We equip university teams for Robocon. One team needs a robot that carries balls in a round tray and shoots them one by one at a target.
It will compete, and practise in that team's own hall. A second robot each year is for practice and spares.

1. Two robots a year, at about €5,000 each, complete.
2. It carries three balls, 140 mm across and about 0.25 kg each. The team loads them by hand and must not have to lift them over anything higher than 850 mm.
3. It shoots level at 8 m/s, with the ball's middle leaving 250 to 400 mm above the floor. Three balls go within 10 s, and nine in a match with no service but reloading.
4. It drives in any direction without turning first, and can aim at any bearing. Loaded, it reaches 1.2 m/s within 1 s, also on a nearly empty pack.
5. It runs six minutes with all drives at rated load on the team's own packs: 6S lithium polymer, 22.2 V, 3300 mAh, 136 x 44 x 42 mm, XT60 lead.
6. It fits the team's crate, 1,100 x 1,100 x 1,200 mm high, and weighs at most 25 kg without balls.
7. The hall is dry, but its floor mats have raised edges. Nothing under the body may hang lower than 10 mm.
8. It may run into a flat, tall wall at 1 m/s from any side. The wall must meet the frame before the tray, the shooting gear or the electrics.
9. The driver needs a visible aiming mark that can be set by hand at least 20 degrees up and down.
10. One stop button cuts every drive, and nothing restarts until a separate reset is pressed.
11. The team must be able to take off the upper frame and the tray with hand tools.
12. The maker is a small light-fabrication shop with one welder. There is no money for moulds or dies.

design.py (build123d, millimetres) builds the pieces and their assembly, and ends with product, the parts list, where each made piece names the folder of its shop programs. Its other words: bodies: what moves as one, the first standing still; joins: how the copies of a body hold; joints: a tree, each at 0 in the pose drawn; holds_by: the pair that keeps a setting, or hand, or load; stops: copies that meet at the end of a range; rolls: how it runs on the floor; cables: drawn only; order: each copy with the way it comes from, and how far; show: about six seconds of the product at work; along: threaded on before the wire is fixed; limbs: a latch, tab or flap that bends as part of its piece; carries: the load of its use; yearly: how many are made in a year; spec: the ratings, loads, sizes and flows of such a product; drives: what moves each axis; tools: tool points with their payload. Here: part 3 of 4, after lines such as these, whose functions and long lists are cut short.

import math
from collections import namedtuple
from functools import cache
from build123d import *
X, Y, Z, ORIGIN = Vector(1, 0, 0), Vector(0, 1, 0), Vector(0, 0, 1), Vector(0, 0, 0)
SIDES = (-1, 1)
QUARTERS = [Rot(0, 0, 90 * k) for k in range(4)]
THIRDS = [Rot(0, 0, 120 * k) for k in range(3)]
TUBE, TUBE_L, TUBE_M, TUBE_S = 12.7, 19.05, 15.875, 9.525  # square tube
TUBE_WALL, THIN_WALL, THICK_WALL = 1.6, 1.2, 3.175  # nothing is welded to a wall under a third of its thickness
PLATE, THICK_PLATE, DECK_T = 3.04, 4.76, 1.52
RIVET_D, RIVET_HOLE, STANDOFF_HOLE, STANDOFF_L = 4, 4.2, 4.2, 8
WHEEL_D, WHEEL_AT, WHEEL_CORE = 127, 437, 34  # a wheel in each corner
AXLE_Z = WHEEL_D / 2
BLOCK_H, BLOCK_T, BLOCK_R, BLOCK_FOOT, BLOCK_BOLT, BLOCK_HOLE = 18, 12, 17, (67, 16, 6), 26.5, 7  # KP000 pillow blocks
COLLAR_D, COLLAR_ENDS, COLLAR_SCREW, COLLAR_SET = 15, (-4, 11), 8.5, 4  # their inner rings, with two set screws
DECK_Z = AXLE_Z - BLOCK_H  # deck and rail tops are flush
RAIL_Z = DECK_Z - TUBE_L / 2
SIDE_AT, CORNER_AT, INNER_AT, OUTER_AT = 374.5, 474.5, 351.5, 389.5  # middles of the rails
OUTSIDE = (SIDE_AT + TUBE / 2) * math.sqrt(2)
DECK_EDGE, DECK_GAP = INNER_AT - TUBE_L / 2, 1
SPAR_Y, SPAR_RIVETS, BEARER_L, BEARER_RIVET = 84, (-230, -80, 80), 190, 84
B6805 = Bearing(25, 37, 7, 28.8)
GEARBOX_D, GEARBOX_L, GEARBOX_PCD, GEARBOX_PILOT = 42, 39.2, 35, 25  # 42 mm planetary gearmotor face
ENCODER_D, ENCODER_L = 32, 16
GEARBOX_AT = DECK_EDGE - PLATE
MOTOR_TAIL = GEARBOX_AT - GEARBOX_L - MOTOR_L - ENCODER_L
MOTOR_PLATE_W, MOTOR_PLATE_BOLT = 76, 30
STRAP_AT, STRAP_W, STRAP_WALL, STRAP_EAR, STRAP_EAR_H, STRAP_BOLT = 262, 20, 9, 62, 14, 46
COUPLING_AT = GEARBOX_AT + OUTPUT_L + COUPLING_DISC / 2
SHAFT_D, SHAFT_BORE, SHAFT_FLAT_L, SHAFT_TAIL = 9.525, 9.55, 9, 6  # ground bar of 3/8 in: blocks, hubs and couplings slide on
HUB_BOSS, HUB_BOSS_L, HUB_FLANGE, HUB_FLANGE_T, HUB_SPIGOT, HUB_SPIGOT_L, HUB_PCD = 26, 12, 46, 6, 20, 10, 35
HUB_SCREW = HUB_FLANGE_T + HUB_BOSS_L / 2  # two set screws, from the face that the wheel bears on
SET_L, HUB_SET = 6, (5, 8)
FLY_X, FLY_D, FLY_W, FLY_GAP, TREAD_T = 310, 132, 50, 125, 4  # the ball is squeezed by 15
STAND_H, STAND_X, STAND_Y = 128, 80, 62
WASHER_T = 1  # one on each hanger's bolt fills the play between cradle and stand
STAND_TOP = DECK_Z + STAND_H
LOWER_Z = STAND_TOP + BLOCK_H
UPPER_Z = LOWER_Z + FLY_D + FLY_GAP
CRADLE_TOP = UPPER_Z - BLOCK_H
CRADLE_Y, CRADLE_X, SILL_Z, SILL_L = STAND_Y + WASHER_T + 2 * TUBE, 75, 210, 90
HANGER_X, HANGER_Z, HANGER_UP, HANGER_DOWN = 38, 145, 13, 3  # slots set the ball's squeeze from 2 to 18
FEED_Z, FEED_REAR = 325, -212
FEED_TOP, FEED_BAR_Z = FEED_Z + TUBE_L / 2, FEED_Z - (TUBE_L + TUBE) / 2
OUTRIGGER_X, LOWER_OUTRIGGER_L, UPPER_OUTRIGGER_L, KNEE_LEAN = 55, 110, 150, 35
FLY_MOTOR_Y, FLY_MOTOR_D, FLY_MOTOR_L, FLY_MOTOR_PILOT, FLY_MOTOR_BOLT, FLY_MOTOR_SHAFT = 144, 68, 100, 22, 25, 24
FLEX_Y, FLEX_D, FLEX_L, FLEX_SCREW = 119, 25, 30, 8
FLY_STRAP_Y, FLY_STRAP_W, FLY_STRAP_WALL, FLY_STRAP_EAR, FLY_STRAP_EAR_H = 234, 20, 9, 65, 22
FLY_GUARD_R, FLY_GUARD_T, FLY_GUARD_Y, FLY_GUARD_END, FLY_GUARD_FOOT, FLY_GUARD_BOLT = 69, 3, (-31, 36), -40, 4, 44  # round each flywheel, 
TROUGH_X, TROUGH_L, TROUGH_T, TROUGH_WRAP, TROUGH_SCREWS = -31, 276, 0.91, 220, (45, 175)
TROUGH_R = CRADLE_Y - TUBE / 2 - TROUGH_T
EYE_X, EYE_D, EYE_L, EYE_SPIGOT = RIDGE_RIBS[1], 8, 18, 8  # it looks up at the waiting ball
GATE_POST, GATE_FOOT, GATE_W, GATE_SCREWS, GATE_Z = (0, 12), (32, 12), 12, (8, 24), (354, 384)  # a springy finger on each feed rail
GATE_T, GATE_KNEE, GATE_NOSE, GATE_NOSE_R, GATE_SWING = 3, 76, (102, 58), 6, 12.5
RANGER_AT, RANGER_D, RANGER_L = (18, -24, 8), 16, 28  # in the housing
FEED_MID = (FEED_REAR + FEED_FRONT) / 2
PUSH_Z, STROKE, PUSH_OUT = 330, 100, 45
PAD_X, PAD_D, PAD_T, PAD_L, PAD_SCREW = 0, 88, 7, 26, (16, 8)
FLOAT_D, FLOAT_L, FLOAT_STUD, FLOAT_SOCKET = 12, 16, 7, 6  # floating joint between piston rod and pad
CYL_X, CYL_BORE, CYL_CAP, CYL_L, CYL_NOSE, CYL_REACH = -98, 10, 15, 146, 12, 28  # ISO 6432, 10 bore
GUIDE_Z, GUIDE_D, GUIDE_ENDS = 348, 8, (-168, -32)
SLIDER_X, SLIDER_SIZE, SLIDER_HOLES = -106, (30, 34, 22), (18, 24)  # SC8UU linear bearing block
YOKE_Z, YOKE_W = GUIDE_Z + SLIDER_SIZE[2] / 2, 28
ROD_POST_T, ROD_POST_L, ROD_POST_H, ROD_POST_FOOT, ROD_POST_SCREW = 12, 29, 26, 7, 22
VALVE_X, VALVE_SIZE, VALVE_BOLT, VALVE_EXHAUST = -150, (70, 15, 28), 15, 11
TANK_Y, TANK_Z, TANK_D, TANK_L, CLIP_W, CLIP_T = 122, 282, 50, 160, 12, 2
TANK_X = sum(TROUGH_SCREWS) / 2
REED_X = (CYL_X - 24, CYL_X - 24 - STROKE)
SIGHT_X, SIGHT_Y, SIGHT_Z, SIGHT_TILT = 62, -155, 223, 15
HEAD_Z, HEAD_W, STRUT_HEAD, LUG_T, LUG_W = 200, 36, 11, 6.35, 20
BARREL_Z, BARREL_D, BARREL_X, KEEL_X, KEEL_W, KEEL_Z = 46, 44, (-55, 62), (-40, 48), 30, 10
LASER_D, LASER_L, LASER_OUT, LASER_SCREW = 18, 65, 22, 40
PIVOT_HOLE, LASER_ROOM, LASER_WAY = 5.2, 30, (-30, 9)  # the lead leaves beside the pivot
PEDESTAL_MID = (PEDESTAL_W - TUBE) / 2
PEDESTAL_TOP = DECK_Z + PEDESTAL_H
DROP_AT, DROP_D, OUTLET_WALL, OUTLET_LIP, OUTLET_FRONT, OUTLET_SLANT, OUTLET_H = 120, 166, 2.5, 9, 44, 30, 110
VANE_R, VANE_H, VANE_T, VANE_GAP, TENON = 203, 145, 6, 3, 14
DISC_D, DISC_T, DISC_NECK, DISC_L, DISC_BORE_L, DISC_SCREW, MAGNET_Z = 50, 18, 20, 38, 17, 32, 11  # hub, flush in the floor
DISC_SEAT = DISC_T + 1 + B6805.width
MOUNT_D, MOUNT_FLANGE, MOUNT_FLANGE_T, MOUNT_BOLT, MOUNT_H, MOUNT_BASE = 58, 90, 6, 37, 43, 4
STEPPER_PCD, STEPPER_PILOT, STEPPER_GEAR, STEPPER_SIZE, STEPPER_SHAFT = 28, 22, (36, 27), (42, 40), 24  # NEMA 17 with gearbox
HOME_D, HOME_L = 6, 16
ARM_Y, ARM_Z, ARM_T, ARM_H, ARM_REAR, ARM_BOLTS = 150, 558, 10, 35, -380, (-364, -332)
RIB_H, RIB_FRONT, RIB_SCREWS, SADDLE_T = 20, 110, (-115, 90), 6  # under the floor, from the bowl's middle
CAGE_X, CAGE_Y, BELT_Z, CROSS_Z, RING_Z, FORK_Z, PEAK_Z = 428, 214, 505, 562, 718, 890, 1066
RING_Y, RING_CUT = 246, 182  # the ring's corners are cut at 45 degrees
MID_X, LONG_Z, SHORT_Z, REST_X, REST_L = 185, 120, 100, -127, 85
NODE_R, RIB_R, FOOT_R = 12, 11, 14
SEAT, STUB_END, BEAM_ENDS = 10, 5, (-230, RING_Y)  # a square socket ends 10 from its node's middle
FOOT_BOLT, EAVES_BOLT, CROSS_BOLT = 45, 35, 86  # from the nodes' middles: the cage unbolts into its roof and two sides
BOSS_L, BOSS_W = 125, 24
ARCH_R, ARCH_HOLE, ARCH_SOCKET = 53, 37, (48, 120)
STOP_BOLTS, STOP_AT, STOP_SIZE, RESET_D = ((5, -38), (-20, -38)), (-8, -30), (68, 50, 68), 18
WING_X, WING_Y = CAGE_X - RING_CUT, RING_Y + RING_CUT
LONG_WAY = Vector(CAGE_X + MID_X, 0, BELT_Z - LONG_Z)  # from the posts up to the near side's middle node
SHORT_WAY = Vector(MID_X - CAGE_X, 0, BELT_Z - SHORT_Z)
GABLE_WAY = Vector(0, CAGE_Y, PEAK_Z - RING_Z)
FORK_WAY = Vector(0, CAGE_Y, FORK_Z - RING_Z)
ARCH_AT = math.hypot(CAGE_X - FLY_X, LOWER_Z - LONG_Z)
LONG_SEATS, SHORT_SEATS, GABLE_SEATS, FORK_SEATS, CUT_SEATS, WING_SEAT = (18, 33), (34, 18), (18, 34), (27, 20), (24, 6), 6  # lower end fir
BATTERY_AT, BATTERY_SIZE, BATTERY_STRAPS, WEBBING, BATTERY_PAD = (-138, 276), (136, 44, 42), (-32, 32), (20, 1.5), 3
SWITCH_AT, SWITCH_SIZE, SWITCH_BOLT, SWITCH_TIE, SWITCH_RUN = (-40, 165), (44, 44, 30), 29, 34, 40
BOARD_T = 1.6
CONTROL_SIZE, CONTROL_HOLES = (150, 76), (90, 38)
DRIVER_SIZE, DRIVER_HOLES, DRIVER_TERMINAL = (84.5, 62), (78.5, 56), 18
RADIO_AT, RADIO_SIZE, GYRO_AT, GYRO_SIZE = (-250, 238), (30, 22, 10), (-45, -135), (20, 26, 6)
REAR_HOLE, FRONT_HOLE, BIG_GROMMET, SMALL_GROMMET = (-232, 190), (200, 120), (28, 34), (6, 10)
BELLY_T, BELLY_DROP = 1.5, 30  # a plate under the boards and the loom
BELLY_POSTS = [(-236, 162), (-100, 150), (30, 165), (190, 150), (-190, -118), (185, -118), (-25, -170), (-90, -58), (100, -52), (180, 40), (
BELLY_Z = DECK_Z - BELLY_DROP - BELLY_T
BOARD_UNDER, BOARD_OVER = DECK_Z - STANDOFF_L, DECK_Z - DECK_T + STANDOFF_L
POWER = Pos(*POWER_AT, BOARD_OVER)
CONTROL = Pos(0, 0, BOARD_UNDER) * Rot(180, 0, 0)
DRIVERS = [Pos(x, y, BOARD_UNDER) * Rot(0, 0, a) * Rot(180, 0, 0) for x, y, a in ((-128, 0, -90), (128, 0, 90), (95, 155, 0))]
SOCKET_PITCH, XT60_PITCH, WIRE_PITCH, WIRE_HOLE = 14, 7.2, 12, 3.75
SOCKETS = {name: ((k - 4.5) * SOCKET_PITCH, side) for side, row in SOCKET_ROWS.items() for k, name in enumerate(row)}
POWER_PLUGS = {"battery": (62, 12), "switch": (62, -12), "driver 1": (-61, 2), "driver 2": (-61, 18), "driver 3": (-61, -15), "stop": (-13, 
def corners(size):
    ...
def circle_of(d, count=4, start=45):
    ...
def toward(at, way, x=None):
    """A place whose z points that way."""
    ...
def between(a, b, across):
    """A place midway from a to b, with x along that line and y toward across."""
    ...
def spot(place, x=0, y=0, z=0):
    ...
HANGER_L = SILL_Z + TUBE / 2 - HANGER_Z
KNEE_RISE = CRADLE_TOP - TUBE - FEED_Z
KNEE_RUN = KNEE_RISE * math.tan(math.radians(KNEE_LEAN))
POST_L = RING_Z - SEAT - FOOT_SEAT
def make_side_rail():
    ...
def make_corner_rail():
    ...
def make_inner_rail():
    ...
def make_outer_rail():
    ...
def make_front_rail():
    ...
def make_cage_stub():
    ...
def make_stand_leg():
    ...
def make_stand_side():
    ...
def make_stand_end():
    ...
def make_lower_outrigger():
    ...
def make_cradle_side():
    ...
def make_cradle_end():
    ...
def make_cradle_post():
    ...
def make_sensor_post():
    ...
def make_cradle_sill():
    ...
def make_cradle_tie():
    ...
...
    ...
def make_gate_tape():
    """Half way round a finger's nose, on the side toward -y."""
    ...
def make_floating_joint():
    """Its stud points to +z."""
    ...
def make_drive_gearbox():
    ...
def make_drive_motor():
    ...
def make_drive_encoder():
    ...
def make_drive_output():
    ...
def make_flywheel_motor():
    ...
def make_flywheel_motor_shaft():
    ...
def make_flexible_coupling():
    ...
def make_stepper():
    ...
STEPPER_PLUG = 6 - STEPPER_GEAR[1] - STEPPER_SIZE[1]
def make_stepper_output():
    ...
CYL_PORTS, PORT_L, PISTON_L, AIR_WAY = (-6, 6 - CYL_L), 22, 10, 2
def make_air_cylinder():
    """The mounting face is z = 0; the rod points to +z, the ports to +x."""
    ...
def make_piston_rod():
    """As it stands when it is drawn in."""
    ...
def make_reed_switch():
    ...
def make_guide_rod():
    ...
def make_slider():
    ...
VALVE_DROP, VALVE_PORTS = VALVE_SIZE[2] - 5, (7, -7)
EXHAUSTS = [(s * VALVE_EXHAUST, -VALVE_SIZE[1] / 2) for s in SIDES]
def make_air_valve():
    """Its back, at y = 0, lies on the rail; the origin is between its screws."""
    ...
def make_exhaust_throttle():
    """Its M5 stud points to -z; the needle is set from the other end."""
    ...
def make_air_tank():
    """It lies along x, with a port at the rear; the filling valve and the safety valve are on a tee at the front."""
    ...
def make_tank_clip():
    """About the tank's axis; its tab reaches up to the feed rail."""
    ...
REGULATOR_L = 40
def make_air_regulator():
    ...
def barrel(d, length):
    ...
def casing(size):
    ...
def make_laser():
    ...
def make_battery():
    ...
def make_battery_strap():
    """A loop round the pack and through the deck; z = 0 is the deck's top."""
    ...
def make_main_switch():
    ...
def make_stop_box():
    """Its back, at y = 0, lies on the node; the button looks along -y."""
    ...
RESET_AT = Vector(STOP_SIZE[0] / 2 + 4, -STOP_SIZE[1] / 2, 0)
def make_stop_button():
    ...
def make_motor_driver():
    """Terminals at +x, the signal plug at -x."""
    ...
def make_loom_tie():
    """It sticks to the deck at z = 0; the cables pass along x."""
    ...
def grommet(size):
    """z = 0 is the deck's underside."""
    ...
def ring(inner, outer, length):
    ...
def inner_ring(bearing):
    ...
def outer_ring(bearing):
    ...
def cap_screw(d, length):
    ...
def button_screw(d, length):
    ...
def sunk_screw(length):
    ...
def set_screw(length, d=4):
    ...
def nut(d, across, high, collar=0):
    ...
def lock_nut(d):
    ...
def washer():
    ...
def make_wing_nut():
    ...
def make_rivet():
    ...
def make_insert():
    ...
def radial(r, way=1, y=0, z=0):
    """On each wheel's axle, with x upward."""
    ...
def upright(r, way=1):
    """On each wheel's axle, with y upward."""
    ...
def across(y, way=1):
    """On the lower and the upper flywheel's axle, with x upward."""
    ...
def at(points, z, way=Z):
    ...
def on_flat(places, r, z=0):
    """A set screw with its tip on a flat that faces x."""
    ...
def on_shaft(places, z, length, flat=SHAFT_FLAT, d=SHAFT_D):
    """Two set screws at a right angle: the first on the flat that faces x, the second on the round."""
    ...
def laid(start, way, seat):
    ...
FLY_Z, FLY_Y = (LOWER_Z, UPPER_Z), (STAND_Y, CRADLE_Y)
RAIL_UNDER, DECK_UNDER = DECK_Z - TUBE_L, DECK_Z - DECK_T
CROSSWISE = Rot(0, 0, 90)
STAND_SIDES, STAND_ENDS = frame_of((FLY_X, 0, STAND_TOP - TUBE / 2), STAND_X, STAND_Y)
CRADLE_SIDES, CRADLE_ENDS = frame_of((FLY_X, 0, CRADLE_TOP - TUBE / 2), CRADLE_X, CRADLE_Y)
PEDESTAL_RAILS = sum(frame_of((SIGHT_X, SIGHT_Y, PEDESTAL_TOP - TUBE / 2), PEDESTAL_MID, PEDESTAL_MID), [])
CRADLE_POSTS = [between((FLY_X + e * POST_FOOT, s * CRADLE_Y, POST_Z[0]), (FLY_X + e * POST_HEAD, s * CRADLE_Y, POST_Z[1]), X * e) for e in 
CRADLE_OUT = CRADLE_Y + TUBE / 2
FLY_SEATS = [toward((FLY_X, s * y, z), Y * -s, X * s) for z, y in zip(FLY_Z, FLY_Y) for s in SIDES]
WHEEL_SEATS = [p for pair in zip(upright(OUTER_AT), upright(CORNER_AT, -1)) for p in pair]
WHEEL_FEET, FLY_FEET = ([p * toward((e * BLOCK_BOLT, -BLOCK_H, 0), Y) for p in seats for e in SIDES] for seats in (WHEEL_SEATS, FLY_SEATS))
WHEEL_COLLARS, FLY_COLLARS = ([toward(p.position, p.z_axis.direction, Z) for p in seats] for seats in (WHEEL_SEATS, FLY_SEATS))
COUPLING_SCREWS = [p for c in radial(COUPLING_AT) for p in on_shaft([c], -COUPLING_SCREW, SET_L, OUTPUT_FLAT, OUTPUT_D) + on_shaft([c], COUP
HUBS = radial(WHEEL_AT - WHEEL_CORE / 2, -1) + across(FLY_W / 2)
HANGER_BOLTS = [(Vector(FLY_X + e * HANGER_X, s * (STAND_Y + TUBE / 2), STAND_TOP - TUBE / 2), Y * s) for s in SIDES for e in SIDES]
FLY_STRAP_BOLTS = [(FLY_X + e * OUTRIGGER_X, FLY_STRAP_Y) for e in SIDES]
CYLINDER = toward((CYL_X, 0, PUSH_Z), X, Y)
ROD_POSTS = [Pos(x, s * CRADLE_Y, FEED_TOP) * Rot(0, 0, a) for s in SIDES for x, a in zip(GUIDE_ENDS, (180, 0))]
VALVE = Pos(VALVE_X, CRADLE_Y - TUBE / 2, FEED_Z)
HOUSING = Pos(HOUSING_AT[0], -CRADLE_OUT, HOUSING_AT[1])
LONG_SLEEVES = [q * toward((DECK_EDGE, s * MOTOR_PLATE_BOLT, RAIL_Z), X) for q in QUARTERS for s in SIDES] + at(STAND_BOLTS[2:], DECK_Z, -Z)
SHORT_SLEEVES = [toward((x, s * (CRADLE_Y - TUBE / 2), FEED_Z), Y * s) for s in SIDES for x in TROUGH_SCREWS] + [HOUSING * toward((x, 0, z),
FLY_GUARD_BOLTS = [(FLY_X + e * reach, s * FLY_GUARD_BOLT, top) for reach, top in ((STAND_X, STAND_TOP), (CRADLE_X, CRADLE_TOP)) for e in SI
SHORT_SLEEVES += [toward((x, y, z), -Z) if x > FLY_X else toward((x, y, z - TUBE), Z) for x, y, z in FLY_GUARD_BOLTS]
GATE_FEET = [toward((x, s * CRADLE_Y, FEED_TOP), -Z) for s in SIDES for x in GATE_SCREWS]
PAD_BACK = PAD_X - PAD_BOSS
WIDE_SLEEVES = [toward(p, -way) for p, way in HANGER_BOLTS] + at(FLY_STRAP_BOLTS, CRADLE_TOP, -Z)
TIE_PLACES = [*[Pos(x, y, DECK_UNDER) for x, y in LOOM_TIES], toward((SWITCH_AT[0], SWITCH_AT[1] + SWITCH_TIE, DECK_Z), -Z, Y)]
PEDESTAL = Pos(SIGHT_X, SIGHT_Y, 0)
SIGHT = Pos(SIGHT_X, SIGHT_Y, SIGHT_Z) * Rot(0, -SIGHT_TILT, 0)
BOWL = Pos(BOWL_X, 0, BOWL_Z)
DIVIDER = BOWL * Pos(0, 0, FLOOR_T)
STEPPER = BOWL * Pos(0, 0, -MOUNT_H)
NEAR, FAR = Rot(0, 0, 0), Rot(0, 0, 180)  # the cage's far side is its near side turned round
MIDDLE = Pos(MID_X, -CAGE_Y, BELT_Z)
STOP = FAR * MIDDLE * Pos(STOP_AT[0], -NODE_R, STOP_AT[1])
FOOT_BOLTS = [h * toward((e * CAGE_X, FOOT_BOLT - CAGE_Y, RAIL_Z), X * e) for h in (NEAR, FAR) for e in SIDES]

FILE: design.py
CROSS_BOLTS = [toward((-CAGE_X, CROSS_BOLT - CAGE_Y, z), -X) for z in (BELT_Z, CROSS_Z)]
EAVES_BOLTS = [toward((e * CAGE_X, s * CAGE_Y, RING_Z - EAVES_BOLT), X * e) for e in SIDES for s in SIDES]
CAGE_BOLTS = FOOT_BOLTS + CROSS_BOLTS + EAVES_BOLTS
RING = [Pos(0, 0, RING_Z) * Rot(*a) for a in ((0, 0, 0), (0, 180, 0), (0, 0, 180), (180, 0, 0))]


# ================================================================ cables
def lead(d, finish, *corners_, moving=None):
    """A cable along straight runs, each corner rounded to four diameters. moving: the body that carries its first two runs."""
    points, through = [Vector(p) for p in corners_], []
    ways = [(b - a).normalized() for a, b in zip(points, points[1:])]
    runs = [(b - a).length for a, b in zip(points, points[1:])]
    marks = [(points[0], ways[0])]
    for k in range(1, len(points) - 1):
        room = min(runs[k - 1] * (0.95 if k == 1 else 0.48), runs[k] * (0.95 if k == len(points) - 2 else 0.48))
        back = min(max(4 * d * math.tan(math.radians(ways[k - 1].get_angle(ways[k])) / 2), 2 * d), room)
        marks += [(points[k] - ways[k - 1] * back, ways[k - 1]), (points[k] + ways[k] * back, ways[k])]
    for k, (p, way) in enumerate(marks + [(points[-1], ways[-1])]):
        through.append([moving if moving and k < 4 else "frame", list(p), list(way)])
    return {"d": d, "finish": finish, "through": through}


LOW, PLUG_Z, TERMINAL_Z, LOOP_Z = 21, 33, 30, 105  # the loom's level under the deck; sockets; the loops over the power board
CORE, SIGNAL, SUPPLY, FEEDER, MOTOR, CONTROL_LEAD, HOSE = 1.5, 3, 4.5, 3.6, 3, 4, 4  # MOTOR is one silicone core of 1.5 mm2


def to_control(name, lane):
    """The last points of a cable that comes along x at y = lane to a socket of the control board."""
    x, side = SOCKETS[name]
    edge, far = -side * CONTROL_SIZE[1] / 2, abs(lane) > SPAR_Y
    return [(x, lane, LOW if far else PLUG_Z), *([(x, edge - side * 34, LOW), (x, edge - side * 12, PLUG_Z)] if far else []), (x, edge + side * 2, PLUG_Z)]


def terminal(driver, k, out=0):
    """Terminal pair k of a driver: -1 and 1 are its motors, 0 its supply."""
    return spot(DRIVERS[driver], DRIVER_SIZE[0] / 2 + out, k * DRIVER_TERMINAL, BOARD_UNDER - TERMINAL_Z)


def up_to_terminal(driver, k):
    """From the loom's level, under a spar."""
    return [terminal(driver, k, 36) - Z * (TERMINAL_Z - LOW), terminal(driver, k, 12), terminal(driver, k)]


def header(driver, out=0):
    return spot(DRIVERS[driver], -DRIVER_SIZE[0] / 2 - out, 0, BOARD_UNDER - PLUG_Z)


def from_power(name, aside=ORIGIN, plug=7):
    x, y, _ = Vector(POWER_PLUGS[name]) + aside
    return [spot(POWER, x, y, BOARD_T + plug), spot(POWER, x, y, LOOP_Z - BOARD_OVER)]


def feeder(driver, *way):
    """The two cores from an outlet of the power board to its driver."""
    return [lead(FEEDER, colour, *from_power(f"driver {driver + 1}", X * (s * XT60_PITCH / 2)), *[Vector(p) + Vector(1, 1, 1) * (s * 1.4) for p in way], *up_to_terminal(driver, s * 0.2))
            for s, colour in zip(SIDES, ("black rubber", "red rubber"))]


def motor_pair(*way):
    """A motor's two cores, side by side."""
    points, aside = [Vector(p) for p in way], Vector(1, 1, 1) * (0.36 * MOTOR)
    ends = {0: (points[1] - points[0]).normalized(), len(points) - 1: (points[-1] - points[-2]).normalized()}
    shifts = [aside - ends[k] * aside.dot(ends[k]) if k in ends else aside for k in range(len(points))]
    return [lead(MOTOR, colour, *[p + shift * s for p, shift in zip(points, shifts)]) for s, colour in zip(SIDES, ("black rubber", "red rubber"))]


def down(hole, x, y, top):
    return [(hole[0] + x, hole[1] + y, top), (hole[0] + x, hole[1] + y, LOW)]


def from_wheel(k, y):
    q = QUARTERS[k - 1]
    return [spot(q, MOTOR_TAIL, y, AXLE_Z), spot(q, MOTOR_TAIL - 17, y, AXLE_Z), spot(q, MOTOR_TAIL - 17, y, LOW)]


def from_flywheel(z, x):
    """From a flywheel motor's tail to the top of the loom on the launcher's far side."""
    tail = FLY_MOTOR_Y + FLY_MOTOR_L + ENCODER_L
    start = [(FLY_X + x, tail, z), (FLY_X + x, tail + 22, z)]
    if z == LOWER_Z:
        return start + [(FLY_X + x, tail + 22, 122), (245 + x, 175, 122)]
    return start + [(236 + x, tail + 22, 412), (236 + x, 200, 412), (236 + x, 112, 320), (236 + x, 112, 200)]


def along_feed(y, z):
    """From under the valve, along the outside of the far feed rail, to the top of the loom."""
    return [(-70, y, z - 26), (-20, y, z), (215, y, z), (215, y, 200)]


def down_brace(y):
    """Tied to the far short brace."""
    return [(-215, y, 440), (-372, y, 178), (-330, y, 90)]


def from_housing(x, y, z, under):
    return [spot(HOUSING, x, y, z), spot(HOUSING, x, y, -70), (214, -90, under), (214, 80, under)]


def cables():
    black, red, grey, blue = "black rubber", "red rubber", "dark grey rubber", "#9fb4c8 plastic"
    battery = Vector(BATTERY_AT[0] + BATTERY_SIZE[0] / 2, BATTERY_AT[1], DECK_Z + 34)
    switch = Vector(SWITCH_AT[0], SWITCH_AT[1] + SWITCH_SIZE[1] / 2, DECK_Z + 18)
    stop = spot(STOP, 0, -STOP_SIZE[1] / 2, -STOP_SIZE[2] / 2)
    stepper = spot(STEPPER, 0, STEPPER_SIZE[0] / 2 + 6, STEPPER_PLUG)
    home = spot(DIVIDER, -DISC_D / 2 - 1.2 - HOME_L, 0, -MAGNET_Z)
    radio, gyro = Vector(*RADIO_AT, DECK_Z + 6) + X * (RADIO_SIZE[0] / 2), Vector(*GYRO_AT, DECK_UNDER - 4) + X * (GYRO_SIZE[0] / 2)
    reeds = [Vector(x, CYL_BORE / 2 + 7, PUSH_Z) for x in REED_X]
    coil = spot(VALVE, VALVE_SIZE[0] / 2 - 8, -VALVE_SIZE[1] / 2, -VALVE_DROP)
    inlet = spot(VALVE, 0, -VALVE_SIZE[1] / 2, -VALVE_DROP - 10)
    outlet = Vector(TANK_X - TANK_L / 2 - REGULATOR_L, TANK_Y, TANK_Z)
    ports = [Vector(CYL_X + z, PORT_L, PUSH_Z) for z in CYL_PORTS]
    work = [spot(VALVE, x, -VALVE_SIZE[1] - 10, -14) for x in VALVE_PORTS]
    laser = [spot(SIGHT, LASER_BACK, 0, BARREL_Z), spot(SIGHT, *LASER_WAY, BARREL_Z), spot(SIGHT, *LASER_WAY, -KEEL_Z - 22),
             *[spot(PEDESTAL, *p) for p in ((-10, 12, 168), (16, 14, 140), (-16, 10, 110))], *down((SIGHT_X, SIGHT_Y), 0, 0, 80), *to_control("laser", -125)]  # slack for the tilt inside the pedestal
    plug = lambda s: from_power("battery", Y * (s * XT60_PITCH / 2))
    round_board = lambda name, x, lane: [(x, 100, LOW), (x, lane, LOW), *to_control(name, lane)]
    return [
        # battery and main switch: 4 mm2 leads; those of the switch are soldered in, tied down, and end in lugs on its studs
        *[lead(SUPPLY, colour, battery + Y * (s * 5), battery + (36, s * 5, 0), (battery.X + 36, battery.Y + s * 5, LOOP_Z + 10), plug(s)[1] + Z * 10, plug(s)[0]) for s, colour in zip(SIDES, (black, red))],
        *[lead(SUPPLY, red, switch + X * (s * 9), switch + (s * 9, SWITCH_RUN, 0), (switch.X + s * 9, switch.Y + SWITCH_RUN, LOOP_Z), *from_power("switch", Y * (s * WIRE_PITCH / 2), 0)[::-1]) for s in SIDES],
        # stop and reset buttons: three cores in the relays' coil circuit
        lead(CONTROL_LEAD, black, stop, stop - Z * 40, (-262, 240, 368), (-380, 240, 170), (-330, 222, LOOP_Z), *from_power("stop")[::-1]),
        # a fused feeder of 2.5 mm2 to each driver, and the logic and auxiliary rails to the control board
        *feeder(0, *down(REAR_HOLE, 6, -3, LOOP_Z), (-180, 90, LOW), (-180, -108, LOW), (-128, -108, LOW)),
        *feeder(1, *down(REAR_HOLE, 7, 4, LOOP_Z), (-150, 108, LOW), (128, 108, LOW)),
        *feeder(2, *down(REAR_HOLE, 0, -9, LOOP_Z), (-150, 195, LOW), (173, 196, LOW)),
        lead(CONTROL_LEAD, grey, *from_power("logic"), *down(REAR_HOLE, 1, 9, LOOP_Z), (-150, 125, LOW), *to_control("supply", 125)),
        # PWM and direction
        lead(SIGNAL, grey, header(0), header(0, 20), *to_control("driver 1", DRIVER_SIZE[0] / 2 + 20)),
        lead(SIGNAL, grey, header(1), header(1, 20), *to_control("driver 2", -DRIVER_SIZE[0] / 2 - 20)),
        lead(SIGNAL, grey, header(2), header(2, 10), *to_control("driver 3", header(2).Y)),
        # wheel motors and their encoders
        *motor_pair(*from_wheel(1, 7), (195, 70, LOW), terminal(1, 1, 28), terminal(1, 1)),
        *motor_pair(*from_wheel(2, -7), (40, 114, LOW), (110, 114, LOW), *up_to_terminal(1, -1)),
        *motor_pair(*from_wheel(3, 7), (-195, -70, LOW), terminal(0, 1, 28), terminal(0, 1)),
        *motor_pair(*from_wheel(4, -7), (-40, -114, LOW), (-110, -114, LOW), *up_to_terminal(0, -1)),
        lead(SIGNAL, grey, *from_wheel(1, -7), (195, -100, LOW), *to_control("encoder 1", -100)),
        lead(SIGNAL, grey, *from_wheel(2, 7), *to_control("encoder 2", 130)),
        lead(SIGNAL, grey, *from_wheel(3, -7), (-172, 7, LOW), (-172, -102, LOW), *to_control("encoder 3", -102)),
        lead(SIGNAL, grey, *from_wheel(4, 7), *to_control("encoder 4", -110)),
        # flywheel motors and their encoders
        *motor_pair(*from_flywheel(LOWER_Z, 5), *down(FRONT_HOLE, 6, 6, 100), (190, 173, LOW), terminal(2, -1, 24), terminal(2, -1)),
        *motor_pair(*from_flywheel(UPPER_Z, 3), *down(FRONT_HOLE, -2, 9, 140), terminal(2, 1, 24), terminal(2, 1)),
        lead(SIGNAL, grey, *from_flywheel(LOWER_Z, -5), *down(FRONT_HOLE, 10, -1, 100), (170, 118, LOW), *to_control("lower speed", 118)),
        lead(SIGNAL, grey, *from_flywheel(UPPER_Z, -3), *down(FRONT_HOLE, 2, 1, 140), (170, 103, LOW), *to_control("upper speed", 103)),
        # pusher: valve and reed switches
        lead(SIGNAL, grey, coil, coil - Z * 22, *along_feed(110, 318), *down(FRONT_HOLE, -9, 3, 140), (165, 99, LOW), *to_control("valve", 99)),
        lead(SIGNAL, grey, reeds[0], reeds[0] + Y * 14, (reeds[0].X, 40, 284), *along_feed(113, 318), *down(FRONT_HOLE, -9, -3, 140), *round_board("reed out", 80, -52)),
        lead(SIGNAL, grey, reeds[1], reeds[1] + Y * 14, (reeds[1].X - 8, 44, 280), (-170, 44, 270), *along_feed(116, 318), *down(FRONT_HOLE, -4, -4, 140), *round_board("reed in", 83, -55)),
        # ball sensor, rangefinder and laser
        lead(SIGNAL, grey, (EYE_X, 0, FEED_Z + EYE_Z), (EYE_X, 0, 215), (170, 80, 200), *down(FRONT_HOLE, -3, -9, 140), *round_board("ball", 86, -58)),
        lead(SIGNAL, grey, *from_housing(RANGER_AT[0] - 2, RANGER_AT[1], RANGER_AT[2], 182), *down(FRONT_HOLE, 4, -8, 140), *round_board("range", 89, -61)),
        *[lead(CORE, colour, *[Vector(p) + Vector(1, 1, 0.5) * (s * 0.8) for p in laser], moving="sight") for s, colour in zip(SIDES, (black, red))],
        # tray: stepper and home switch
        lead(CONTROL_LEAD, black, stepper, stepper + Y * 40, (-130, 150, 470), (-160, 188, 470), *down_brace(190), *down(REAR_HOLE, -8, -3, 90), (-150, 116, LOW), *to_control("stepper", 116)),
        lead(SIGNAL, grey, home, home - X * 16, (-160, 110, 490), (-165, 180, 478), *down_brace(194), *down(REAR_HOLE, -8, 4, 90), (-150, 120, LOW), *to_control("home", 120)),
        # radio and gyro
        lead(SIGNAL, grey, radio, radio + X * 16, (radio.X + 16, radio.Y - 20, 80), *down(REAR_HOLE, -1, 1, 80), (-150, 130, LOW), *to_control("radio", 130)),
        lead(SIGNAL, grey, gyro, gyro + X * 14, (gyro.X + 14, gyro.Y + 26, LOW), *to_control("gyro", -100)),
        # air: regulator to valve, valve to both ends of the cylinder
        lead(HOSE, blue, outlet, outlet - X * 40, (inlet.X + 60, inlet.Y, 262), (inlet.X, inlet.Y, 262), inlet),
        *[lead(HOSE, blue, p, p + Y * 17, w - Y * 17, w) for p, w in zip(ports, work)],
    ]


# ================================================================ assembly
if __name__ == "__main__":
    assembly = Compound(children=[
        # base
        *[Rot(0, 0, 45) * q * Pos(SIDE_AT, 0, RAIL_Z) * CROSSWISE * make_side_rail() for q in QUARTERS],  # Side rail
        *[q * Pos(CORNER_AT, 0, RAIL_Z) * CROSSWISE * make_corner_rail() for q in QUARTERS],  # Corner rail
        *[q * Pos(INNER_AT, 0, RAIL_Z) * CROSSWISE * make_inner_rail() for q in QUARTERS],  # Inner rail
        Pos(OUTER_AT, 0, RAIL_Z) * CROSSWISE * make_front_rail(),  # Front rail-1
        *[q * Pos(OUTER_AT, 0, RAIL_Z) * CROSSWISE * make_outer_rail() for q in QUARTERS[1:]],  # Outer rail
        *[h * between((e * CAGE_X, CAGE_X - OUTSIDE, RAIL_Z), (e * CAGE_X, -CAGE_Y - STUB_END, RAIL_Z), X * -e) * make_cage_stub() for h in (NEAR, FAR) for e in SIDES],  # Cage stub
        *[Rot(0, 0, 45) * q * toward((SIDE_AT - TUBE / 2, 0, DECK_UNDER), -Z, -Y) * make_deck_bearer() for q in QUARTERS],  # Deck bearer
        *[Pos(0, s * SPAR_Y, DECK_UNDER - TUBE_M / 2) * make_deck_spar() for s in SIDES],  # Deck spar
        Pos(0, 0, DECK_UNDER) * make_deck(),  # Deck-1
        *[p * make_rivet() for p in at(DECK_RIVETS, DECK_Z)],  # Deck rivet
        # wheel drives
        *[p * make_drive_gearbox() for p in radial(GEARBOX_AT)],  # Drive gearbox
        *[p * make_drive_motor() for p in radial(GEARBOX_AT)],  # Drive motor
        *[p * make_drive_encoder() for p in radial(GEARBOX_AT)],  # Drive encoder
        *[p * make_drive_output() for p in radial(GEARBOX_AT)],  # Drive output
        *[p * make_motor_plate() for p in upright(GEARBOX_AT)],  # Motor plate
        *[q * toward((DECK_EDGE, y, AXLE_Z + z), X) * cap_screw(4, 8) for q in QUARTERS for y, z in circle_of(GEARBOX_PCD)],  # Gearbox screw
        *[q * toward((GEARBOX_AT, s * MOTOR_PLATE_BOLT, RAIL_Z), -X) * cap_screw(4, 30) for q in QUARTERS for s in SIDES],  # Motor plate bolt

        *[q * toward((DECK_EDGE + TUBE_L, s * MOTOR_PLATE_BOLT, RAIL_Z), X) * lock_nut(4) for q in QUARTERS for s in SIDES],  # Motor plate nut
        *[p * make_drive_strap() for p in upright(STRAP_AT - STRAP_W / 2)],  # Drive strap
        *[p * button_screw(4, 22) for p in at(STRAP_BOLTS, DECK_Z + STRAP_EAR_H)],  # Strap bolt
        *[p * lock_nut(4) for p in at(STRAP_BOLTS, DECK_UNDER, -Z)],  # Strap nut
        *[p * make_wheel_coupling() for p in radial(COUPLING_AT)],  # Wheel coupling
        *[p * set_screw(SET_L) for p in COUPLING_SCREWS],  # Coupling screw
        *[p * make_wheel_shaft() for p in radial(WHEEL_SHAFT_END, -1)],  # Wheel shaft
        *[p * make_pillow_block() for p in WHEEL_SEATS],  # Wheel block
        *[p * make_block_collar() for p in WHEEL_COLLARS],  # Wheel bearing inner
        *[p * set_screw(COLLAR_SET) for p in on_shaft(WHEEL_COLLARS + FLY_COLLARS, COLLAR_SCREW, COLLAR_SET, SHAFT_D / 2)],  # Collar screw
        *[p * toward(Z * -THIN_WALL, -Z) * cap_screw(5, 16) for p in WHEEL_FEET],  # Wheel block bolt
        *[p * Pos(0, 0, BLOCK_FOOT[2]) * washer() for p in WHEEL_FEET + FLY_FEET],  # Block washer
        *[p * Pos(0, 0, BLOCK_FOOT[2] + WASHER_T) * lock_nut(5) for p in WHEEL_FEET + FLY_FEET],  # Block nut
        *[p * make_omni_body() for p in radial(WHEEL_AT)],  # Omni body
        *[w * p * make_omni_roller() for w in radial(WHEEL_AT) for p in ROLLER_PLACES],  # Omni roller
        *[p * make_hub() for p in HUBS],  # Hub
        *[p * set_screw(HUB_SET[1], HUB_SET[0]) for p in on_shaft(HUBS, HUB_SCREW, HUB_SET[1])],  # Hub set screw
        *[h * toward((x, y, -WHEEL_CORE), -Z) * cap_screw(4, 40) for h in HUBS for x, y in circle_of(HUB_PCD)],  # Hub bolt
        # launcher stand and cradle
        *[Pos(p.X, math.copysign(STAND_Y, p.Y), DECK_Z) * (NEAR if p.Y > 0 else FAR) * make_stand_foot() for p in STAND_BOLTS],  # Stand foot
        *[between((FLY_X + x, y, DECK_Z + THICK_PLATE), (FLY_X + x, y, STAND_TOP - TUBE), X) * make_stand_leg() for x, y in corners((2 * STAND_X, 2 * STAND_Y))],  # Stand leg
        *[p * make_stand_side() for p in STAND_SIDES],  # Stand side
        *[p * make_stand_end() for p in STAND_ENDS],  # Stand end
        *[Pos(FLY_X + e * OUTRIGGER_X, STAND_Y + (TUBE + LOWER_OUTRIGGER_L) / 2, STAND_TOP - TUBE / 2) * CROSSWISE * make_lower_outrigger() for e in SIDES],  # Lower outrigger
        *[toward((FLY_X, FLY_MOTOR_Y, z), -Y, X) * make_face_plate() for z in FLY_Z],  # Face plate
        *[p * cap_screw(4, 16) for p in at(STAND_BOLTS[:2], DECK_UNDER - TUBE_WALL, -Z)],  # Stand rear bolt
        *[p * cap_screw(4, 30) for p in at(STAND_BOLTS[2:], DECK_Z + THICK_PLATE)],  # Stand front bolt
        *[p * lock_nut(4) for p in at(STAND_BOLTS[:2], DECK_Z + THICK_PLATE) + at(STAND_BOLTS[2:], RAIL_UNDER, -Z)],  # Stand nut
        *[Pos(FLY_X, s * CRADLE_Y, SILL_Z) * make_cradle_sill() for s in SIDES],  # Cradle sill
        CRADLE_POSTS[0] * make_sensor_post(),  # Sensor post-1
        *[p * make_cradle_post() for p in CRADLE_POSTS[1:]],  # Cradle post
        *[Pos(FLY_X, s * CRADLE_Y, FEED_Z) * Rot(90, 0, 0) * make_cradle_tie() for s in SIDES],  # Cradle tie
        *[p * make_cradle_side() for p in CRADLE_SIDES],  # Cradle side
        *[p * make_cradle_end() for p in CRADLE_ENDS],  # Cradle end
        *[Pos(p.X, p.Y + way.Y * (WASHER_T + TUBE / 2), HANGER_Z + HANGER_L / 2) * toward(ORIGIN, Y, Z) * make_hanger() for p, way in HANGER_BOLTS],  # Hanger
        *[toward(p + way * (TUBE + 2 * WASHER_T), way) * cap_screw(5, 35) for p, way in HANGER_BOLTS],  # Hanger bolt
        *[toward(p + way * (TUBE + WASHER_T), way) * washer() for p, way in HANGER_BOLTS],  # Hanger washer
        *[toward(p, way) * washer() for p, way in HANGER_BOLTS],  # Hanger shim
        *[toward(p - way * TUBE, -way) * lock_nut(5) for p, way in HANGER_BOLTS],  # Hanger nut
        Pos(FEED_MID, -CRADLE_Y, FEED_Z) * Rot(90, 0, 0) * make_near_feed_rail(),  # Near feed rail-1
        Pos(FEED_MID, CRADLE_Y, FEED_Z) * Rot(90, 0, 0) * make_far_feed_rail(),  # Far feed rail-1
        *[Pos(x, 0, FEED_BAR_Z) * CROSSWISE * make_feed_bar() for x in (FEED_REAR + TUBE / 2, CYL_X - TUBE / 2)],  # Feed bar
        CYLINDER * make_cylinder_plate(),  # Cylinder plate-1
        *[Pos(FLY_X + e * OUTRIGGER_X, CRADLE_OUT + UPPER_OUTRIGGER_L / 2, CRADLE_TOP - TUBE / 2) * CROSSWISE * make_upper_outrigger() for e in SIDES],  # Upper outrigger
        *[between((FLY_X + e * OUTRIGGER_X, CRADLE_OUT, FEED_Z), (FLY_X + e * OUTRIGGER_X, CRADLE_OUT + KNEE_RUN, FEED_Z + KNEE_RISE), Z) * make_outrigger_knee() for e in SIDES],  # Outrigger knee
        # flywheels
        *[p * make_flywheel() for p in across(FLY_W / 2, -1)],  # Flywheel
        *[p * make_flywheel_tread() for p in across(FLY_W / 2, -1)],  # Flywheel tread
        across(-FLY_SHAFT_ENDS[0])[0] * make_lower_shaft(),  # Lower shaft-1
        across(-FLY_SHAFT_ENDS[1])[1] * make_upper_shaft(),  # Upper shaft-1
        *[p * make_pillow_block() for p in FLY_SEATS],  # Flywheel block
        *[p * make_block_collar() for p in FLY_COLLARS],  # Flywheel bearing inner
        *[p * toward(Z * -TUBE_WALL, -Z) * cap_screw(5, 16) for p in FLY_FEET],  # Flywheel block bolt
        *[p * make_flexible_coupling() for p in across(FLEX_Y)],  # Flexible coupling
        *[p * set_screw(SET_L) for c in across(FLEX_Y) for s, flat in zip(SIDES, (SHAFT_FLAT, OUTPUT_FLAT)) for p in on_flat([c], flat, s * FLEX_SCREW)],  # Flexible coupling screw
        *[p * make_flywheel_motor() for p in across(FLY_MOTOR_Y, -1)],  # Flywheel motor
        *[p * make_flywheel_motor_shaft() for p in across(FLY_MOTOR_Y, -1)],  # Flywheel motor shaft
        *[toward((FLY_X + e * FLY_MOTOR_BOLT, FLY_MOTOR_Y - THICK_PLATE, z), -Y) * cap_screw(5, 12) for z in FLY_Z for e in SIDES],  # Face screw
        toward((FLY_X, FLY_STRAP_Y + FLY_STRAP_W / 2, UPPER_Z), -Y, X) * make_flywheel_strap(),  # Flywheel strap-1
        *[p * cap_screw(5, 45) for p in at(FLY_STRAP_BOLTS, CRADLE_TOP + FLY_STRAP_EAR_H)],  # Flywheel strap bolt
        *[p * lock_nut(5) for p in at(FLY_STRAP_BOLTS, CRADLE_TOP - TUBE, -Z)],  # Flywheel strap nut
        Pos(FLY_X, 0, LOWER_Z) * Rot(0, 180, 0) * make_lower_flywheel_guard(),  # Lower flywheel guard-1
        Pos(FLY_X, 0, UPPER_Z) * make_upper_flywheel_guard(),  # Upper flywheel guard-1
        *[Pos(x, y, z + FLY_GUARD_FOOT * (z == CRADLE_TOP)) * cap_screw(4, 25) for x, y, z in FLY_GUARD_BOLTS],  # Flywheel guard bolt
        *[toward((x, y, z - TUBE - FLY_GUARD_FOOT * (z == STAND_TOP)), -Z) * lock_nut(4) for x, y, z in FLY_GUARD_BOLTS],  # Flywheel guard nut
        *[p * make_long_sleeve() for p in LONG_SLEEVES],  # Long sleeve
        *[p * make_short_sleeve() for p in SHORT_SLEEVES],  # Short sleeve
        *[p * make_wide_sleeve() for p in WIDE_SLEEVES],  # Wide sleeve
        # trough and pusher
        Pos(TROUGH_X, 0, FEED_Z) * make_trough(),  # Trough-1
        Pos(0, 0, FEED_Z) * make_ball_ridge(),  # Ball ridge-1
        Pos(EYE_X, 0, FEED_Z + EYE_Z) * barrel(EYE_D, EYE_L),  # Ball sensor-1
        Pos(0, 0, FEED_TOP) * make_near_gate_finger(),  # Near gate finger-1
        Pos(0, 0, FEED_TOP) * make_far_gate_finger(),  # Far gate finger-1
        *[Pos(GATE_NOSE[0], s * GATE_NOSE[1], GATE_Z[0]) * h * make_gate_tape() for s, h in zip(SIDES, (FAR, NEAR))],  # Gate tape
        *[p * make_insert() for p in GATE_FEET],  # Gate insert
        *[p * Pos(0, 0, TUBE_WALL) * cap_screw(4, 8) for p in GATE_FEET],  # Gate screw
        *[toward((x, s * (TROUGH_R - 0.08), FEED_Z), Y * -s) * button_screw(4, 22) for s in SIDES for x in TROUGH_SCREWS],  # Trough screw
        *[toward((x, s * CRADLE_OUT + CLIP_T * (s > 0), FEED_Z), Y * s) * lock_nut(4) for s in SIDES for x in TROUGH_SCREWS],  # Trough nut
        CYLINDER * make_air_cylinder(),  # Air cylinder-1
        CYLINDER * Pos(0, 0, PUSH_OUT) * make_piston_rod(),  # Piston rod-1
        *[CYLINDER * Pos(0, 0, x - CYL_X) * make_reed_switch() for x in REED_X],  # Reed switch
        CYLINDER * Pos(0, 0, THICK_PLATE) * nut(12, 18, 6),  # Nose nut-1
        Pos(FEED_REAR + TUBE, 0, PUSH_Z) * make_cylinder_rest(),  # Cylinder rest-1
        toward((PAD_BACK - FLOAT_L, 0, PUSH_Z), -X) * nut(4, 7, 2),  # Rod nut-1
        toward((PAD_BACK, 0, PUSH_Z), X) * make_floating_joint(),  # Floating joint-1
        Pos(PAD_X, 0, PUSH_Z) * make_pusher_pad(),  # Pusher pad-1
        toward((PAD_X, 0, PUSH_Z), X, Z) * make_pad_tape(),  # Pad tape-1
        *[p * make_insert() for p in [toward((PAD_BACK, 0, PUSH_Z), -X), *at([(PAD_X - PAD_SCREW[0], s * PAD_SCREW[1]) for s in SIDES], YOKE_Z)]],  # Pad insert
        Pos(SLIDER_X, 0, YOKE_Z) * make_pusher_yoke(),  # Pusher yoke-1
        *[p * button_screw(4, 10) for p in at([(SLIDER_X + x, y) for x, y in YOKE_HOLES], YOKE_Z + PLATE)],  # Yoke screw
        *[Pos(SLIDER_X, s * CRADLE_Y, GUIDE_Z) * make_slider() for s in SIDES],  # Slider
        *[toward((sum(GUIDE_ENDS) / 2, s * CRADLE_Y, GUIDE_Z), X) * make_guide_rod() for s in SIDES],  # Guide rod
        *[p * Rot(90, 0, 0) * Pos(0, 0, BLOCK_T / 2) * make_rod_post() for p in ROD_POSTS],  # Rod post
        *[p * toward((ROD_POST_SCREW, 0, -TUBE_WALL), -Z) * cap_screw(4, 8) for p in ROD_POSTS],  # Rod post screw
        *[p * Pos(ROD_POST_T / 2, 0, ROD_POST_AXIS + GUIDE_D / 2 + SET_L) * set_screw(SET_L) for p in ROD_POSTS],  # Rod set screw
        VALVE * make_air_valve(),  # Air valve-1
        *[VALVE * toward((s * VALVE_BOLT, TUBE_WALL, 0), Y) * cap_screw(3, 22) for s in SIDES],  # Valve bolt
        *[VALVE * toward((s * VALVE_BOLT, -VALVE_SIZE[1], 0), -Y) * lock_nut(3) for s in SIDES],  # Valve nut
        *[VALVE * p * make_exhaust_throttle() for p in at(EXHAUSTS, -VALVE_DROP, -Z)],  # Exhaust throttle
        Pos(TANK_X, TANK_Y, TANK_Z) * make_air_tank(),  # Air tank-1
        *[Pos(x, TANK_Y, TANK_Z) * make_tank_clip() for x in TROUGH_SCREWS],  # Tank clip
        Pos(TANK_X - TANK_L / 2, TANK_Y, TANK_Z) * make_air_regulator(),  # Air regulator-1
        HOUSING * make_sensor_housing(),  # Sensor housing-1
        *[HOUSING * toward((x, -HOUSING_GRIP, z), -Y) * cap_screw(4, 35) for x, z in HOUSING_HOLES],  # Housing bolt
        *[HOUSING * toward((x, TUBE, z), Y) * lock_nut(4) for x, z in HOUSING_HOLES],  # Housing nut
        HOUSING * toward(RANGER_AT, X) * barrel(RANGER_D, RANGER_L),  # Rangefinder-1
        # sight
        PEDESTAL * Pos(0, 0, DECK_Z) * make_pedestal_base(),  # Pedestal base-1
        *[p * button_screw(4, 6) for p in at(PEDESTAL_SCREWS, DECK_UNDER, -Z)],  # Pedestal screw
        *[PEDESTAL * between((x, y, DECK_Z + THICK_PLATE), (x, y, PEDESTAL_TOP - TUBE), X) * make_pedestal_leg() for x, y in corners((2 * PEDESTAL_MID, 2 * PEDESTAL_MID))],  # Pedestal leg
        *[p * make_pedestal_rail() for p in PEDESTAL_RAILS],  # Pedestal rail
        *[PEDESTAL * q * between((PEDESTAL_MID, 0, PEDESTAL_TOP), (STRUT_HEAD, 0, HEAD_Z), -X) * make_pedestal_strut() for q in QUARTERS],  # Pedestal strut
        PEDESTAL * Pos(0, 0, HEAD_Z) * make_pedestal_head(),  # Pedestal head-1
        PEDESTAL * toward((0, LUG_T / 2, SIGHT_Z), -Y, X) * make_sight_lug(),  # Sight lug-1
        SIGHT * make_sight_holder(),  # Sight holder-1
        SIGHT * toward((0, -LUG_T / 2, 0), -Y) * button_screw(5, 25),  # Sight bolt-1
        SIGHT * toward((0, KEEL_W / 2, 0), Y) * washer(),  # Sight washer-1
        SIGHT * toward((0, KEEL_W / 2 + WASHER_T, 0), Y, X) * make_wing_nut(),  # Sight wing nut-1
        SIGHT * toward((LASER_BACK, 0, BARREL_Z), X) * make_laser(),  # Laser-1
        SIGHT * toward((LASER_SCREW, BARREL_D / 2 - 0.3, BARREL_Z), Y) * make_insert(),  # Laser insert-1
        SIGHT * toward((LASER_SCREW, LASER_D / 2 + 12, BARREL_Z), Y) * set_screw(12),  # Laser screw-1
        # tray
        BOWL * make_bowl_floor(),  # Bowl floor-1
        BOWL * make_bowl_wall(),  # Bowl wall-1
        BOWL * Pos(DROP_AT, 0, 0) * make_outlet(),  # Outlet-1
        BOWL * make_near_tray_arm(),  # Near tray arm-1
        BOWL * make_far_tray_arm(),  # Far tray arm-1
        *[DIVIDER * Pos(x, y) * sunk_screw(30) for x, y in FLOOR_SCREWS[len(MOUNT_SCREWS):]],  # Rib screw
        *[BOWL * toward((x, y, -RIB_H), -Z) * lock_nut(4) for x, y in FLOOR_SCREWS[len(MOUNT_SCREWS):]],  # Rib nut
        *[toward((x, s * (ARM_Y + BOSS_W / 2), ARM_Z), Y * s) * cap_screw(4, 30) for s in SIDES for x in ARM_BOLTS],  # Arm bolt
        *[toward((x, s * (ARM_Y - BOSS_W / 2), ARM_Z), Y * -s) * lock_nut(4) for s in SIDES for x in ARM_BOLTS],  # Arm nut
        BOWL * make_divider_mount(),  # Divider mount-1
        *[DIVIDER * Pos(x, y) * sunk_screw(16) for x, y in MOUNT_SCREWS],  # Mount screw
        *[BOWL * toward((x, y, -MOUNT_FLANGE_T), -Z) * lock_nut(4) for x, y in MOUNT_SCREWS],  # Mount nut
        STEPPER * make_stepper(),  # Stepper-1
        STEPPER * FAR * make_stepper_output(),  # Stepper output-1
        *[STEPPER * Pos(x, y, MOUNT_BASE) * cap_screw(3, 8) for x, y in circle_of(STEPPER_PCD)],  # Stepper screw
        DIVIDER * Pos(0, 0, -DISC_SEAT) * outer_ring(B6805),  # Divider bearing outer-1
        DIVIDER * Pos(0, 0, -DISC_SEAT) * inner_ring(B6805),  # Divider bearing inner-1
        DIVIDER * make_divider_hub(),  # Divider hub-1
        on_flat([DIVIDER * FAR], OUTPUT_FLAT, -DISC_SCREW)[0] * set_screw(SET_L),  # Divider set screw-1
        DIVIDER * toward((MAGNET_T - DISC_D / 2 + 0.3, 0, -MAGNET_Z), -X) * barrel(MAGNET_D, MAGNET_T),  # Home magnet-1
        DIVIDER * toward((-DISC_D / 2 - 1.2, 0, -MAGNET_Z), -X) * barrel(HOME_D, HOME_L),  # Home switch-1
        DIVIDER * Pos(0, 0, -TENON) * make_divider_core(),  # Divider core-1
        *[DIVIDER * t * Pos(0, VANE_T / 2, 0) * Rot(90, 0, 0) * make_vane() for t in THIRDS],  # Vane
        *[DIVIDER * t * Pos(0, 0, VANE_GAP) * make_vane_tape() for t in THIRDS],  # Vane tape
        # cage
        *[h * Pos(e * CAGE_X, -CAGE_Y, RAIL_Z) * make_foot_node() for h in (NEAR, FAR) for e in SIDES],  # Foot node
        *[h * Pos(e * CAGE_X, -CAGE_Y, RING_Z - SEAT - POST_L) * make_cage_post() for h in (NEAR, FAR) for e in SIDES],  # Cage post
        Pos(-CAGE_X, -CAGE_Y, LONG_Z) * make_long_brace_node(),  # Long brace node-1
        Pos(CAGE_X, CAGE_Y, LONG_Z) * make_arch_node(),  # Arch node-1
        *[h * Pos(CAGE_X, -CAGE_Y, SHORT_Z) * make_short_brace_node() for h in (NEAR, FAR)],  # Short brace node
        MIDDLE * make_middle_node(),  # Middle node-1
        FAR * MIDDLE * make_stop_node(),  # Stop node-1
        laid((-CAGE_X, -CAGE_Y, LONG_Z), LONG_WAY, LONG_SEATS[0]) * make_long_brace(),  # Long brace-1
        FAR * laid((-CAGE_X, -CAGE_Y, LONG_Z), LONG_WAY, ARCH_AT + ARCH_SOCKET[0]) * make_arch_brace(),  # Arch brace-1
        *[h * laid((CAGE_X, -CAGE_Y, SHORT_Z), SHORT_WAY, SHORT_SEATS[0]) * make_short_brace() for h in (NEAR, FAR)],  # Short brace
        *[laid((-CAGE_X, y, z), X, SEAT) * make_long_tube() for y, z in ((-CAGE_Y, BELT_Z), (CAGE_Y, BELT_Z), (0, PEAK_Z))],  # Long tube
        toward((REST_X, -CAGE_Y, BELT_Z), X, Z) * make_tray_rest(),  # Tray rest-1
        *[Pos(CAGE_X, s * CAGE_Y, BELT_Z) * make_rail_node() for s in SIDES],  # Rail node
        Pos(-CAGE_X, -CAGE_Y, BELT_Z) * make_near_tray_node(),  # Near tray node-1
        Pos(-CAGE_X, CAGE_Y, BELT_Z) * make_far_tray_node(),  # Far tray node-1
        *[toward((-CAGE_X, SEAT - CAGE_Y, z), Y, X) * make_cross_tube() for z in (BELT_Z, CROSS_Z)],  # Cross tube
        Pos(-CAGE_X, -CAGE_Y, RING_Z) * make_rear_near_node(),  # Rear near node-1
        Pos(-CAGE_X, CAGE_Y, RING_Z) * make_rear_far_node(),  # Rear far node-1
        Pos(CAGE_X, -CAGE_Y, RING_Z) * make_front_near_node(),  # Front near node-1
        Pos(CAGE_X, CAGE_Y, RING_Z) * make_front_far_node(),  # Front far node-1
        *[laid((e * CAGE_X, 0, RING_Z), Y, BEAM_ENDS[0]) * make_gable_beam() for e in SIDES],  # Gable beam
        *[laid((e * CAGE_X, 0, RING_Z), Y, BEAM_ENDS[1]) * make_beam_plug() for e in SIDES],  # Beam plug
        *[Pos(e * CAGE_X, 0, RING_Z) * make_tee_node() for e in SIDES],  # Tee node
        *[laid((e * CAGE_X, 0, RING_Z), Z, SEAT) * make_mast() for e in SIDES],  # Mast
        *[Pos(-CAGE_X, 0, 0) * h * laid((0, -CAGE_Y, RING_Z), GABLE_WAY, GABLE_SEATS[0]) * make_rear_rafter() for h in (NEAR, FAR)],  # Rear rafter
        *[Pos(CAGE_X, 0, 0) * h * laid((0, -CAGE_Y, RING_Z), FORK_WAY, FORK_SEATS[0]) * make_front_rafter() for h in (NEAR, FAR)],  # Front rafter
        Pos(-CAGE_X, 0, PEAK_Z) * make_peak_node(),  # Peak node-1
        Pos(CAGE_X, 0, PEAK_Z) * make_elbow_node(),  # Elbow node-1
        Pos(CAGE_X, 0, FORK_Z) * make_fork_node(),  # Fork node-1
        *[r * laid((CAGE_X, RING_Y, 0), Vector(-1, 1, 0), CUT_SEATS[0]) * make_corner_tube() for r in RING],  # Corner tube
        *[r * Pos(WING_X, WING_Y, 0) * make_wing_node() for r in RING],  # Wing node
        *[laid((-WING_X, s * WING_Y, RING_Z), X, WING_SEAT) * make_wing_tube() for s in SIDES],  # Wing tube
        *[p * Pos(0, 0, NODE_R) * button_screw(4, 30) for p in CAGE_BOLTS],  # Cage bolt
        *[p * toward(Z * -NODE_R, -Z) * lock_nut(4) for p in CAGE_BOLTS],  # Cage nut
        # electrics
        Pos(*BATTERY_AT, DECK_Z) * make_battery_pad(),  # Battery pad-1
        Pos(*BATTERY_AT, DECK_Z + BATTERY_PAD) * make_battery(),  # Battery-1
        *[Pos(BATTERY_AT[0] + x, BATTERY_AT[1], DECK_Z) * make_battery_strap() for x in BATTERY_STRAPS],  # Battery strap
        Pos(*BATTERY_AT, DECK_Z) * make_battery_guard(),  # Battery guard-1
        *[p * cap_screw(4, 12) for p in at(GUARD_SCREWS, DECK_Z + 4)],  # Guard bolt
        *[p * lock_nut(4) for p in at(GUARD_SCREWS, DECK_UNDER, -Z)],  # Guard nut
        Pos(*SWITCH_AT, DECK_Z) * make_main_switch(),  # Main switch-1
        *[p * cap_screw(4, 12) for p in at(SWITCH_BOLTS, DECK_Z + 4)],  # Switch bolt
        *[p * lock_nut(4) for p in at(SWITCH_BOLTS, DECK_UNDER, -Z)],  # Switch nut
        STOP * make_stop_box(),  # Stop box-1
        STOP * make_stop_button(),  # Stop button-1
        STOP * toward(RESET_AT, X) * barrel(RESET_D, 4),  # Reset button-1
        *[FAR * MIDDLE * toward((x, NODE_R, z), Y) * cap_screw(4, 30) for x, z in STOP_BOLTS],  # Stop bolt
        POWER * make_power_board(),  # Power board-1
        CONTROL * make_control_board(),  # Control board-1
        *[p * make_motor_driver() for p in DRIVERS],  # Motor driver
        *[p * ring(3, STANDOFF_HOLE, STANDOFF_L) for p in at(STANDOFFS_UNDER, DECK_Z, -Z) + at(STANDOFFS_OVER, DECK_UNDER)],  # Standoff

        *[p * button_screw(3, 8) for p in at(STANDOFFS_UNDER, BOARD_UNDER - BOARD_T, -Z) + at(STANDOFFS_OVER, BOARD_OVER + BOARD_T)],  # Board screw
        Pos(*RADIO_AT, DECK_Z) * casing(RADIO_SIZE),  # Radio-1
        toward((*GYRO_AT, DECK_UNDER), -Z, X) * casing(GYRO_SIZE),  # Gyro-1
        *[p * grommet(BIG_GROMMET) for p in at([REAR_HOLE, FRONT_HOLE], DECK_UNDER)],  # Loom grommet
        PEDESTAL * Pos(0, 0, DECK_UNDER) * grommet(SMALL_GROMMET),  # Laser grommet-1
        *[p * make_loom_tie() for p in TIE_PLACES],  # Loom tie
        *[p * ring(3, STANDOFF_HOLE, BELLY_DROP) for p in at(BELLY_POSTS, DECK_Z, -Z)],  # Belly standoff
        Pos(0, 0, BELLY_Z) * make_belly_plate(),  # Belly plate-1
        *[p * button_screw(3, 8) for p in at(BELLY_POSTS, BELLY_Z, -Z)],  # Belly screw
    ])


# ================================================================ product
TUBING, SHEET, BAR, STEEL, NYLON = "aluminium 6063-T6", "aluminium 5052-H32", "aluminium 6061-T6", "steel C45", "PA12"
BLUE, RED, PURPLE, DARK, TAN = "#0606b4 plastic", "#d22416 plastic", "#96149b plastic", "#38383a paint", "plywood"
GEARMOTOR = "DC motor 24 V 2.1 A with planetary gearbox 42 mm, 24:1, 0.95 N m at 240 rpm, and encoder"
FLY_MOTOR = "brushed DC motor 68 mm, 24 V 100 W, 0.35 N m at 2750 rpm, with encoder"
STEPPER_NAME = "stepper motor NEMA 17, 1.2 A, 0.4 N m, with planetary gearbox 5.18:1"
CYLINDER_NAME = "double-acting air cylinder ISO 6432, 10 x 100, with two reed switches"
OMNI = "double-row omni wheel 127 mm"
STOP_NAME = "emergency stop switch in its box, latching, normally closed, 24 V 3 A, with a reset push button"
BLOCK_NAME = "self-aligning pillow block, KP000 housing, 3/8 in bore, set-screw collar"
TAPE_NAME, TAPE_TAN = "self-adhesive PTFE glass-cloth tape 0.15, cut from the roll", "#b8935f plastic"
WHEELS, RADIALS = (1, 2, 3, 4), (X, Y, -X, -Y)


def made(name, material, finish="aluminium"):
    return {name: {"folder": name.lower().replace(" ", "_"), "material": material, "finish": finish}}


def unit(name, finish, grams, threads=None, material=None):
    return {"bought": name, "finish": finish, "grams": grams, **({"threads": threads} if threads else {}), **({"material": material} if material else {})}


def thread(d, start, end, male=False, pitch=None):
    return {"male": male, "d": d, "pitch": pitch or {3: 0.5, 4: 0.7, 5: 0.8}[d], "from": list(start), "to": list(end)}


def tapped(d, places, depth, top=0):
    return [thread(d, (x, y, top), (x, y, top - depth)) for x, y in places]


def set_threads(d, bore_d, z):
    """For two set screws at a right angle."""
    return [thread(4, way * (d / 2) + Z * z, way * (bore_d / 2) + Z * z) for way in (X, Y)]


def some(name, count, batch=1):
    """The names of one batch of a piece's copies."""
    return [f"{name}-{(batch - 1) * count + k + 1}" for k in range(count)]


def joined(how, *rows):
    """Each row joins its first copy to all the others."""
    return [[row[0], other, how] for row in rows for other in row[1:]]


def put(copies, way=Z, travel=60, **more):
    return {"put": [copies] if isinstance(copies, str) else copies, "from": [round(v, 6) for v in Vector(way).normalized()], "travel": travel, **more}


def bolted(bolts, nuts, way=Z):
    return [put(bolts, way, 50), put(nuts, -way, 12)]


def spun(degrees):
    return {"lower flywheel": degrees, "upper flywheel": degrees}


def group(name, steps):
    return {"group": name, "steps": steps}


def bearing(name, k):
    return [f"{name} bearing outer-{k}", f"{name} bearing inner-{k}"]


def wheel_body(k):
    return [f"Drive output-{k}", f"Wheel coupling-{k}", f"Wheel shaft-{k}", f"Hub-{k}", f"Omni body-{k}", *some("Hub set screw", 2, k), *some("Coupling screw", 4, k),
            *some("Wheel bearing inner", 2, k), *some("Collar screw", 4, k), *some("Hub bolt", 4, k)]


def flywheel_body(k, shaft):
    return [shaft, f"Flywheel-{k}", f"Flywheel tread-{k}", f"Hub-{k + 4}", f"Flexible coupling-{k}", f"Flywheel motor shaft-{k}", *some("Hub set screw", 2, k + 4),
            *some("Hub bolt", 4, k + 4), *some("Flywheel bearing inner", 2, k), *some("Collar screw", 4, k + 4), *some("Flexible coupling screw", 2, k)]


def block(name, k):
    return [f"{name} block-{k}", f"{name} bearing inner-{k}"]
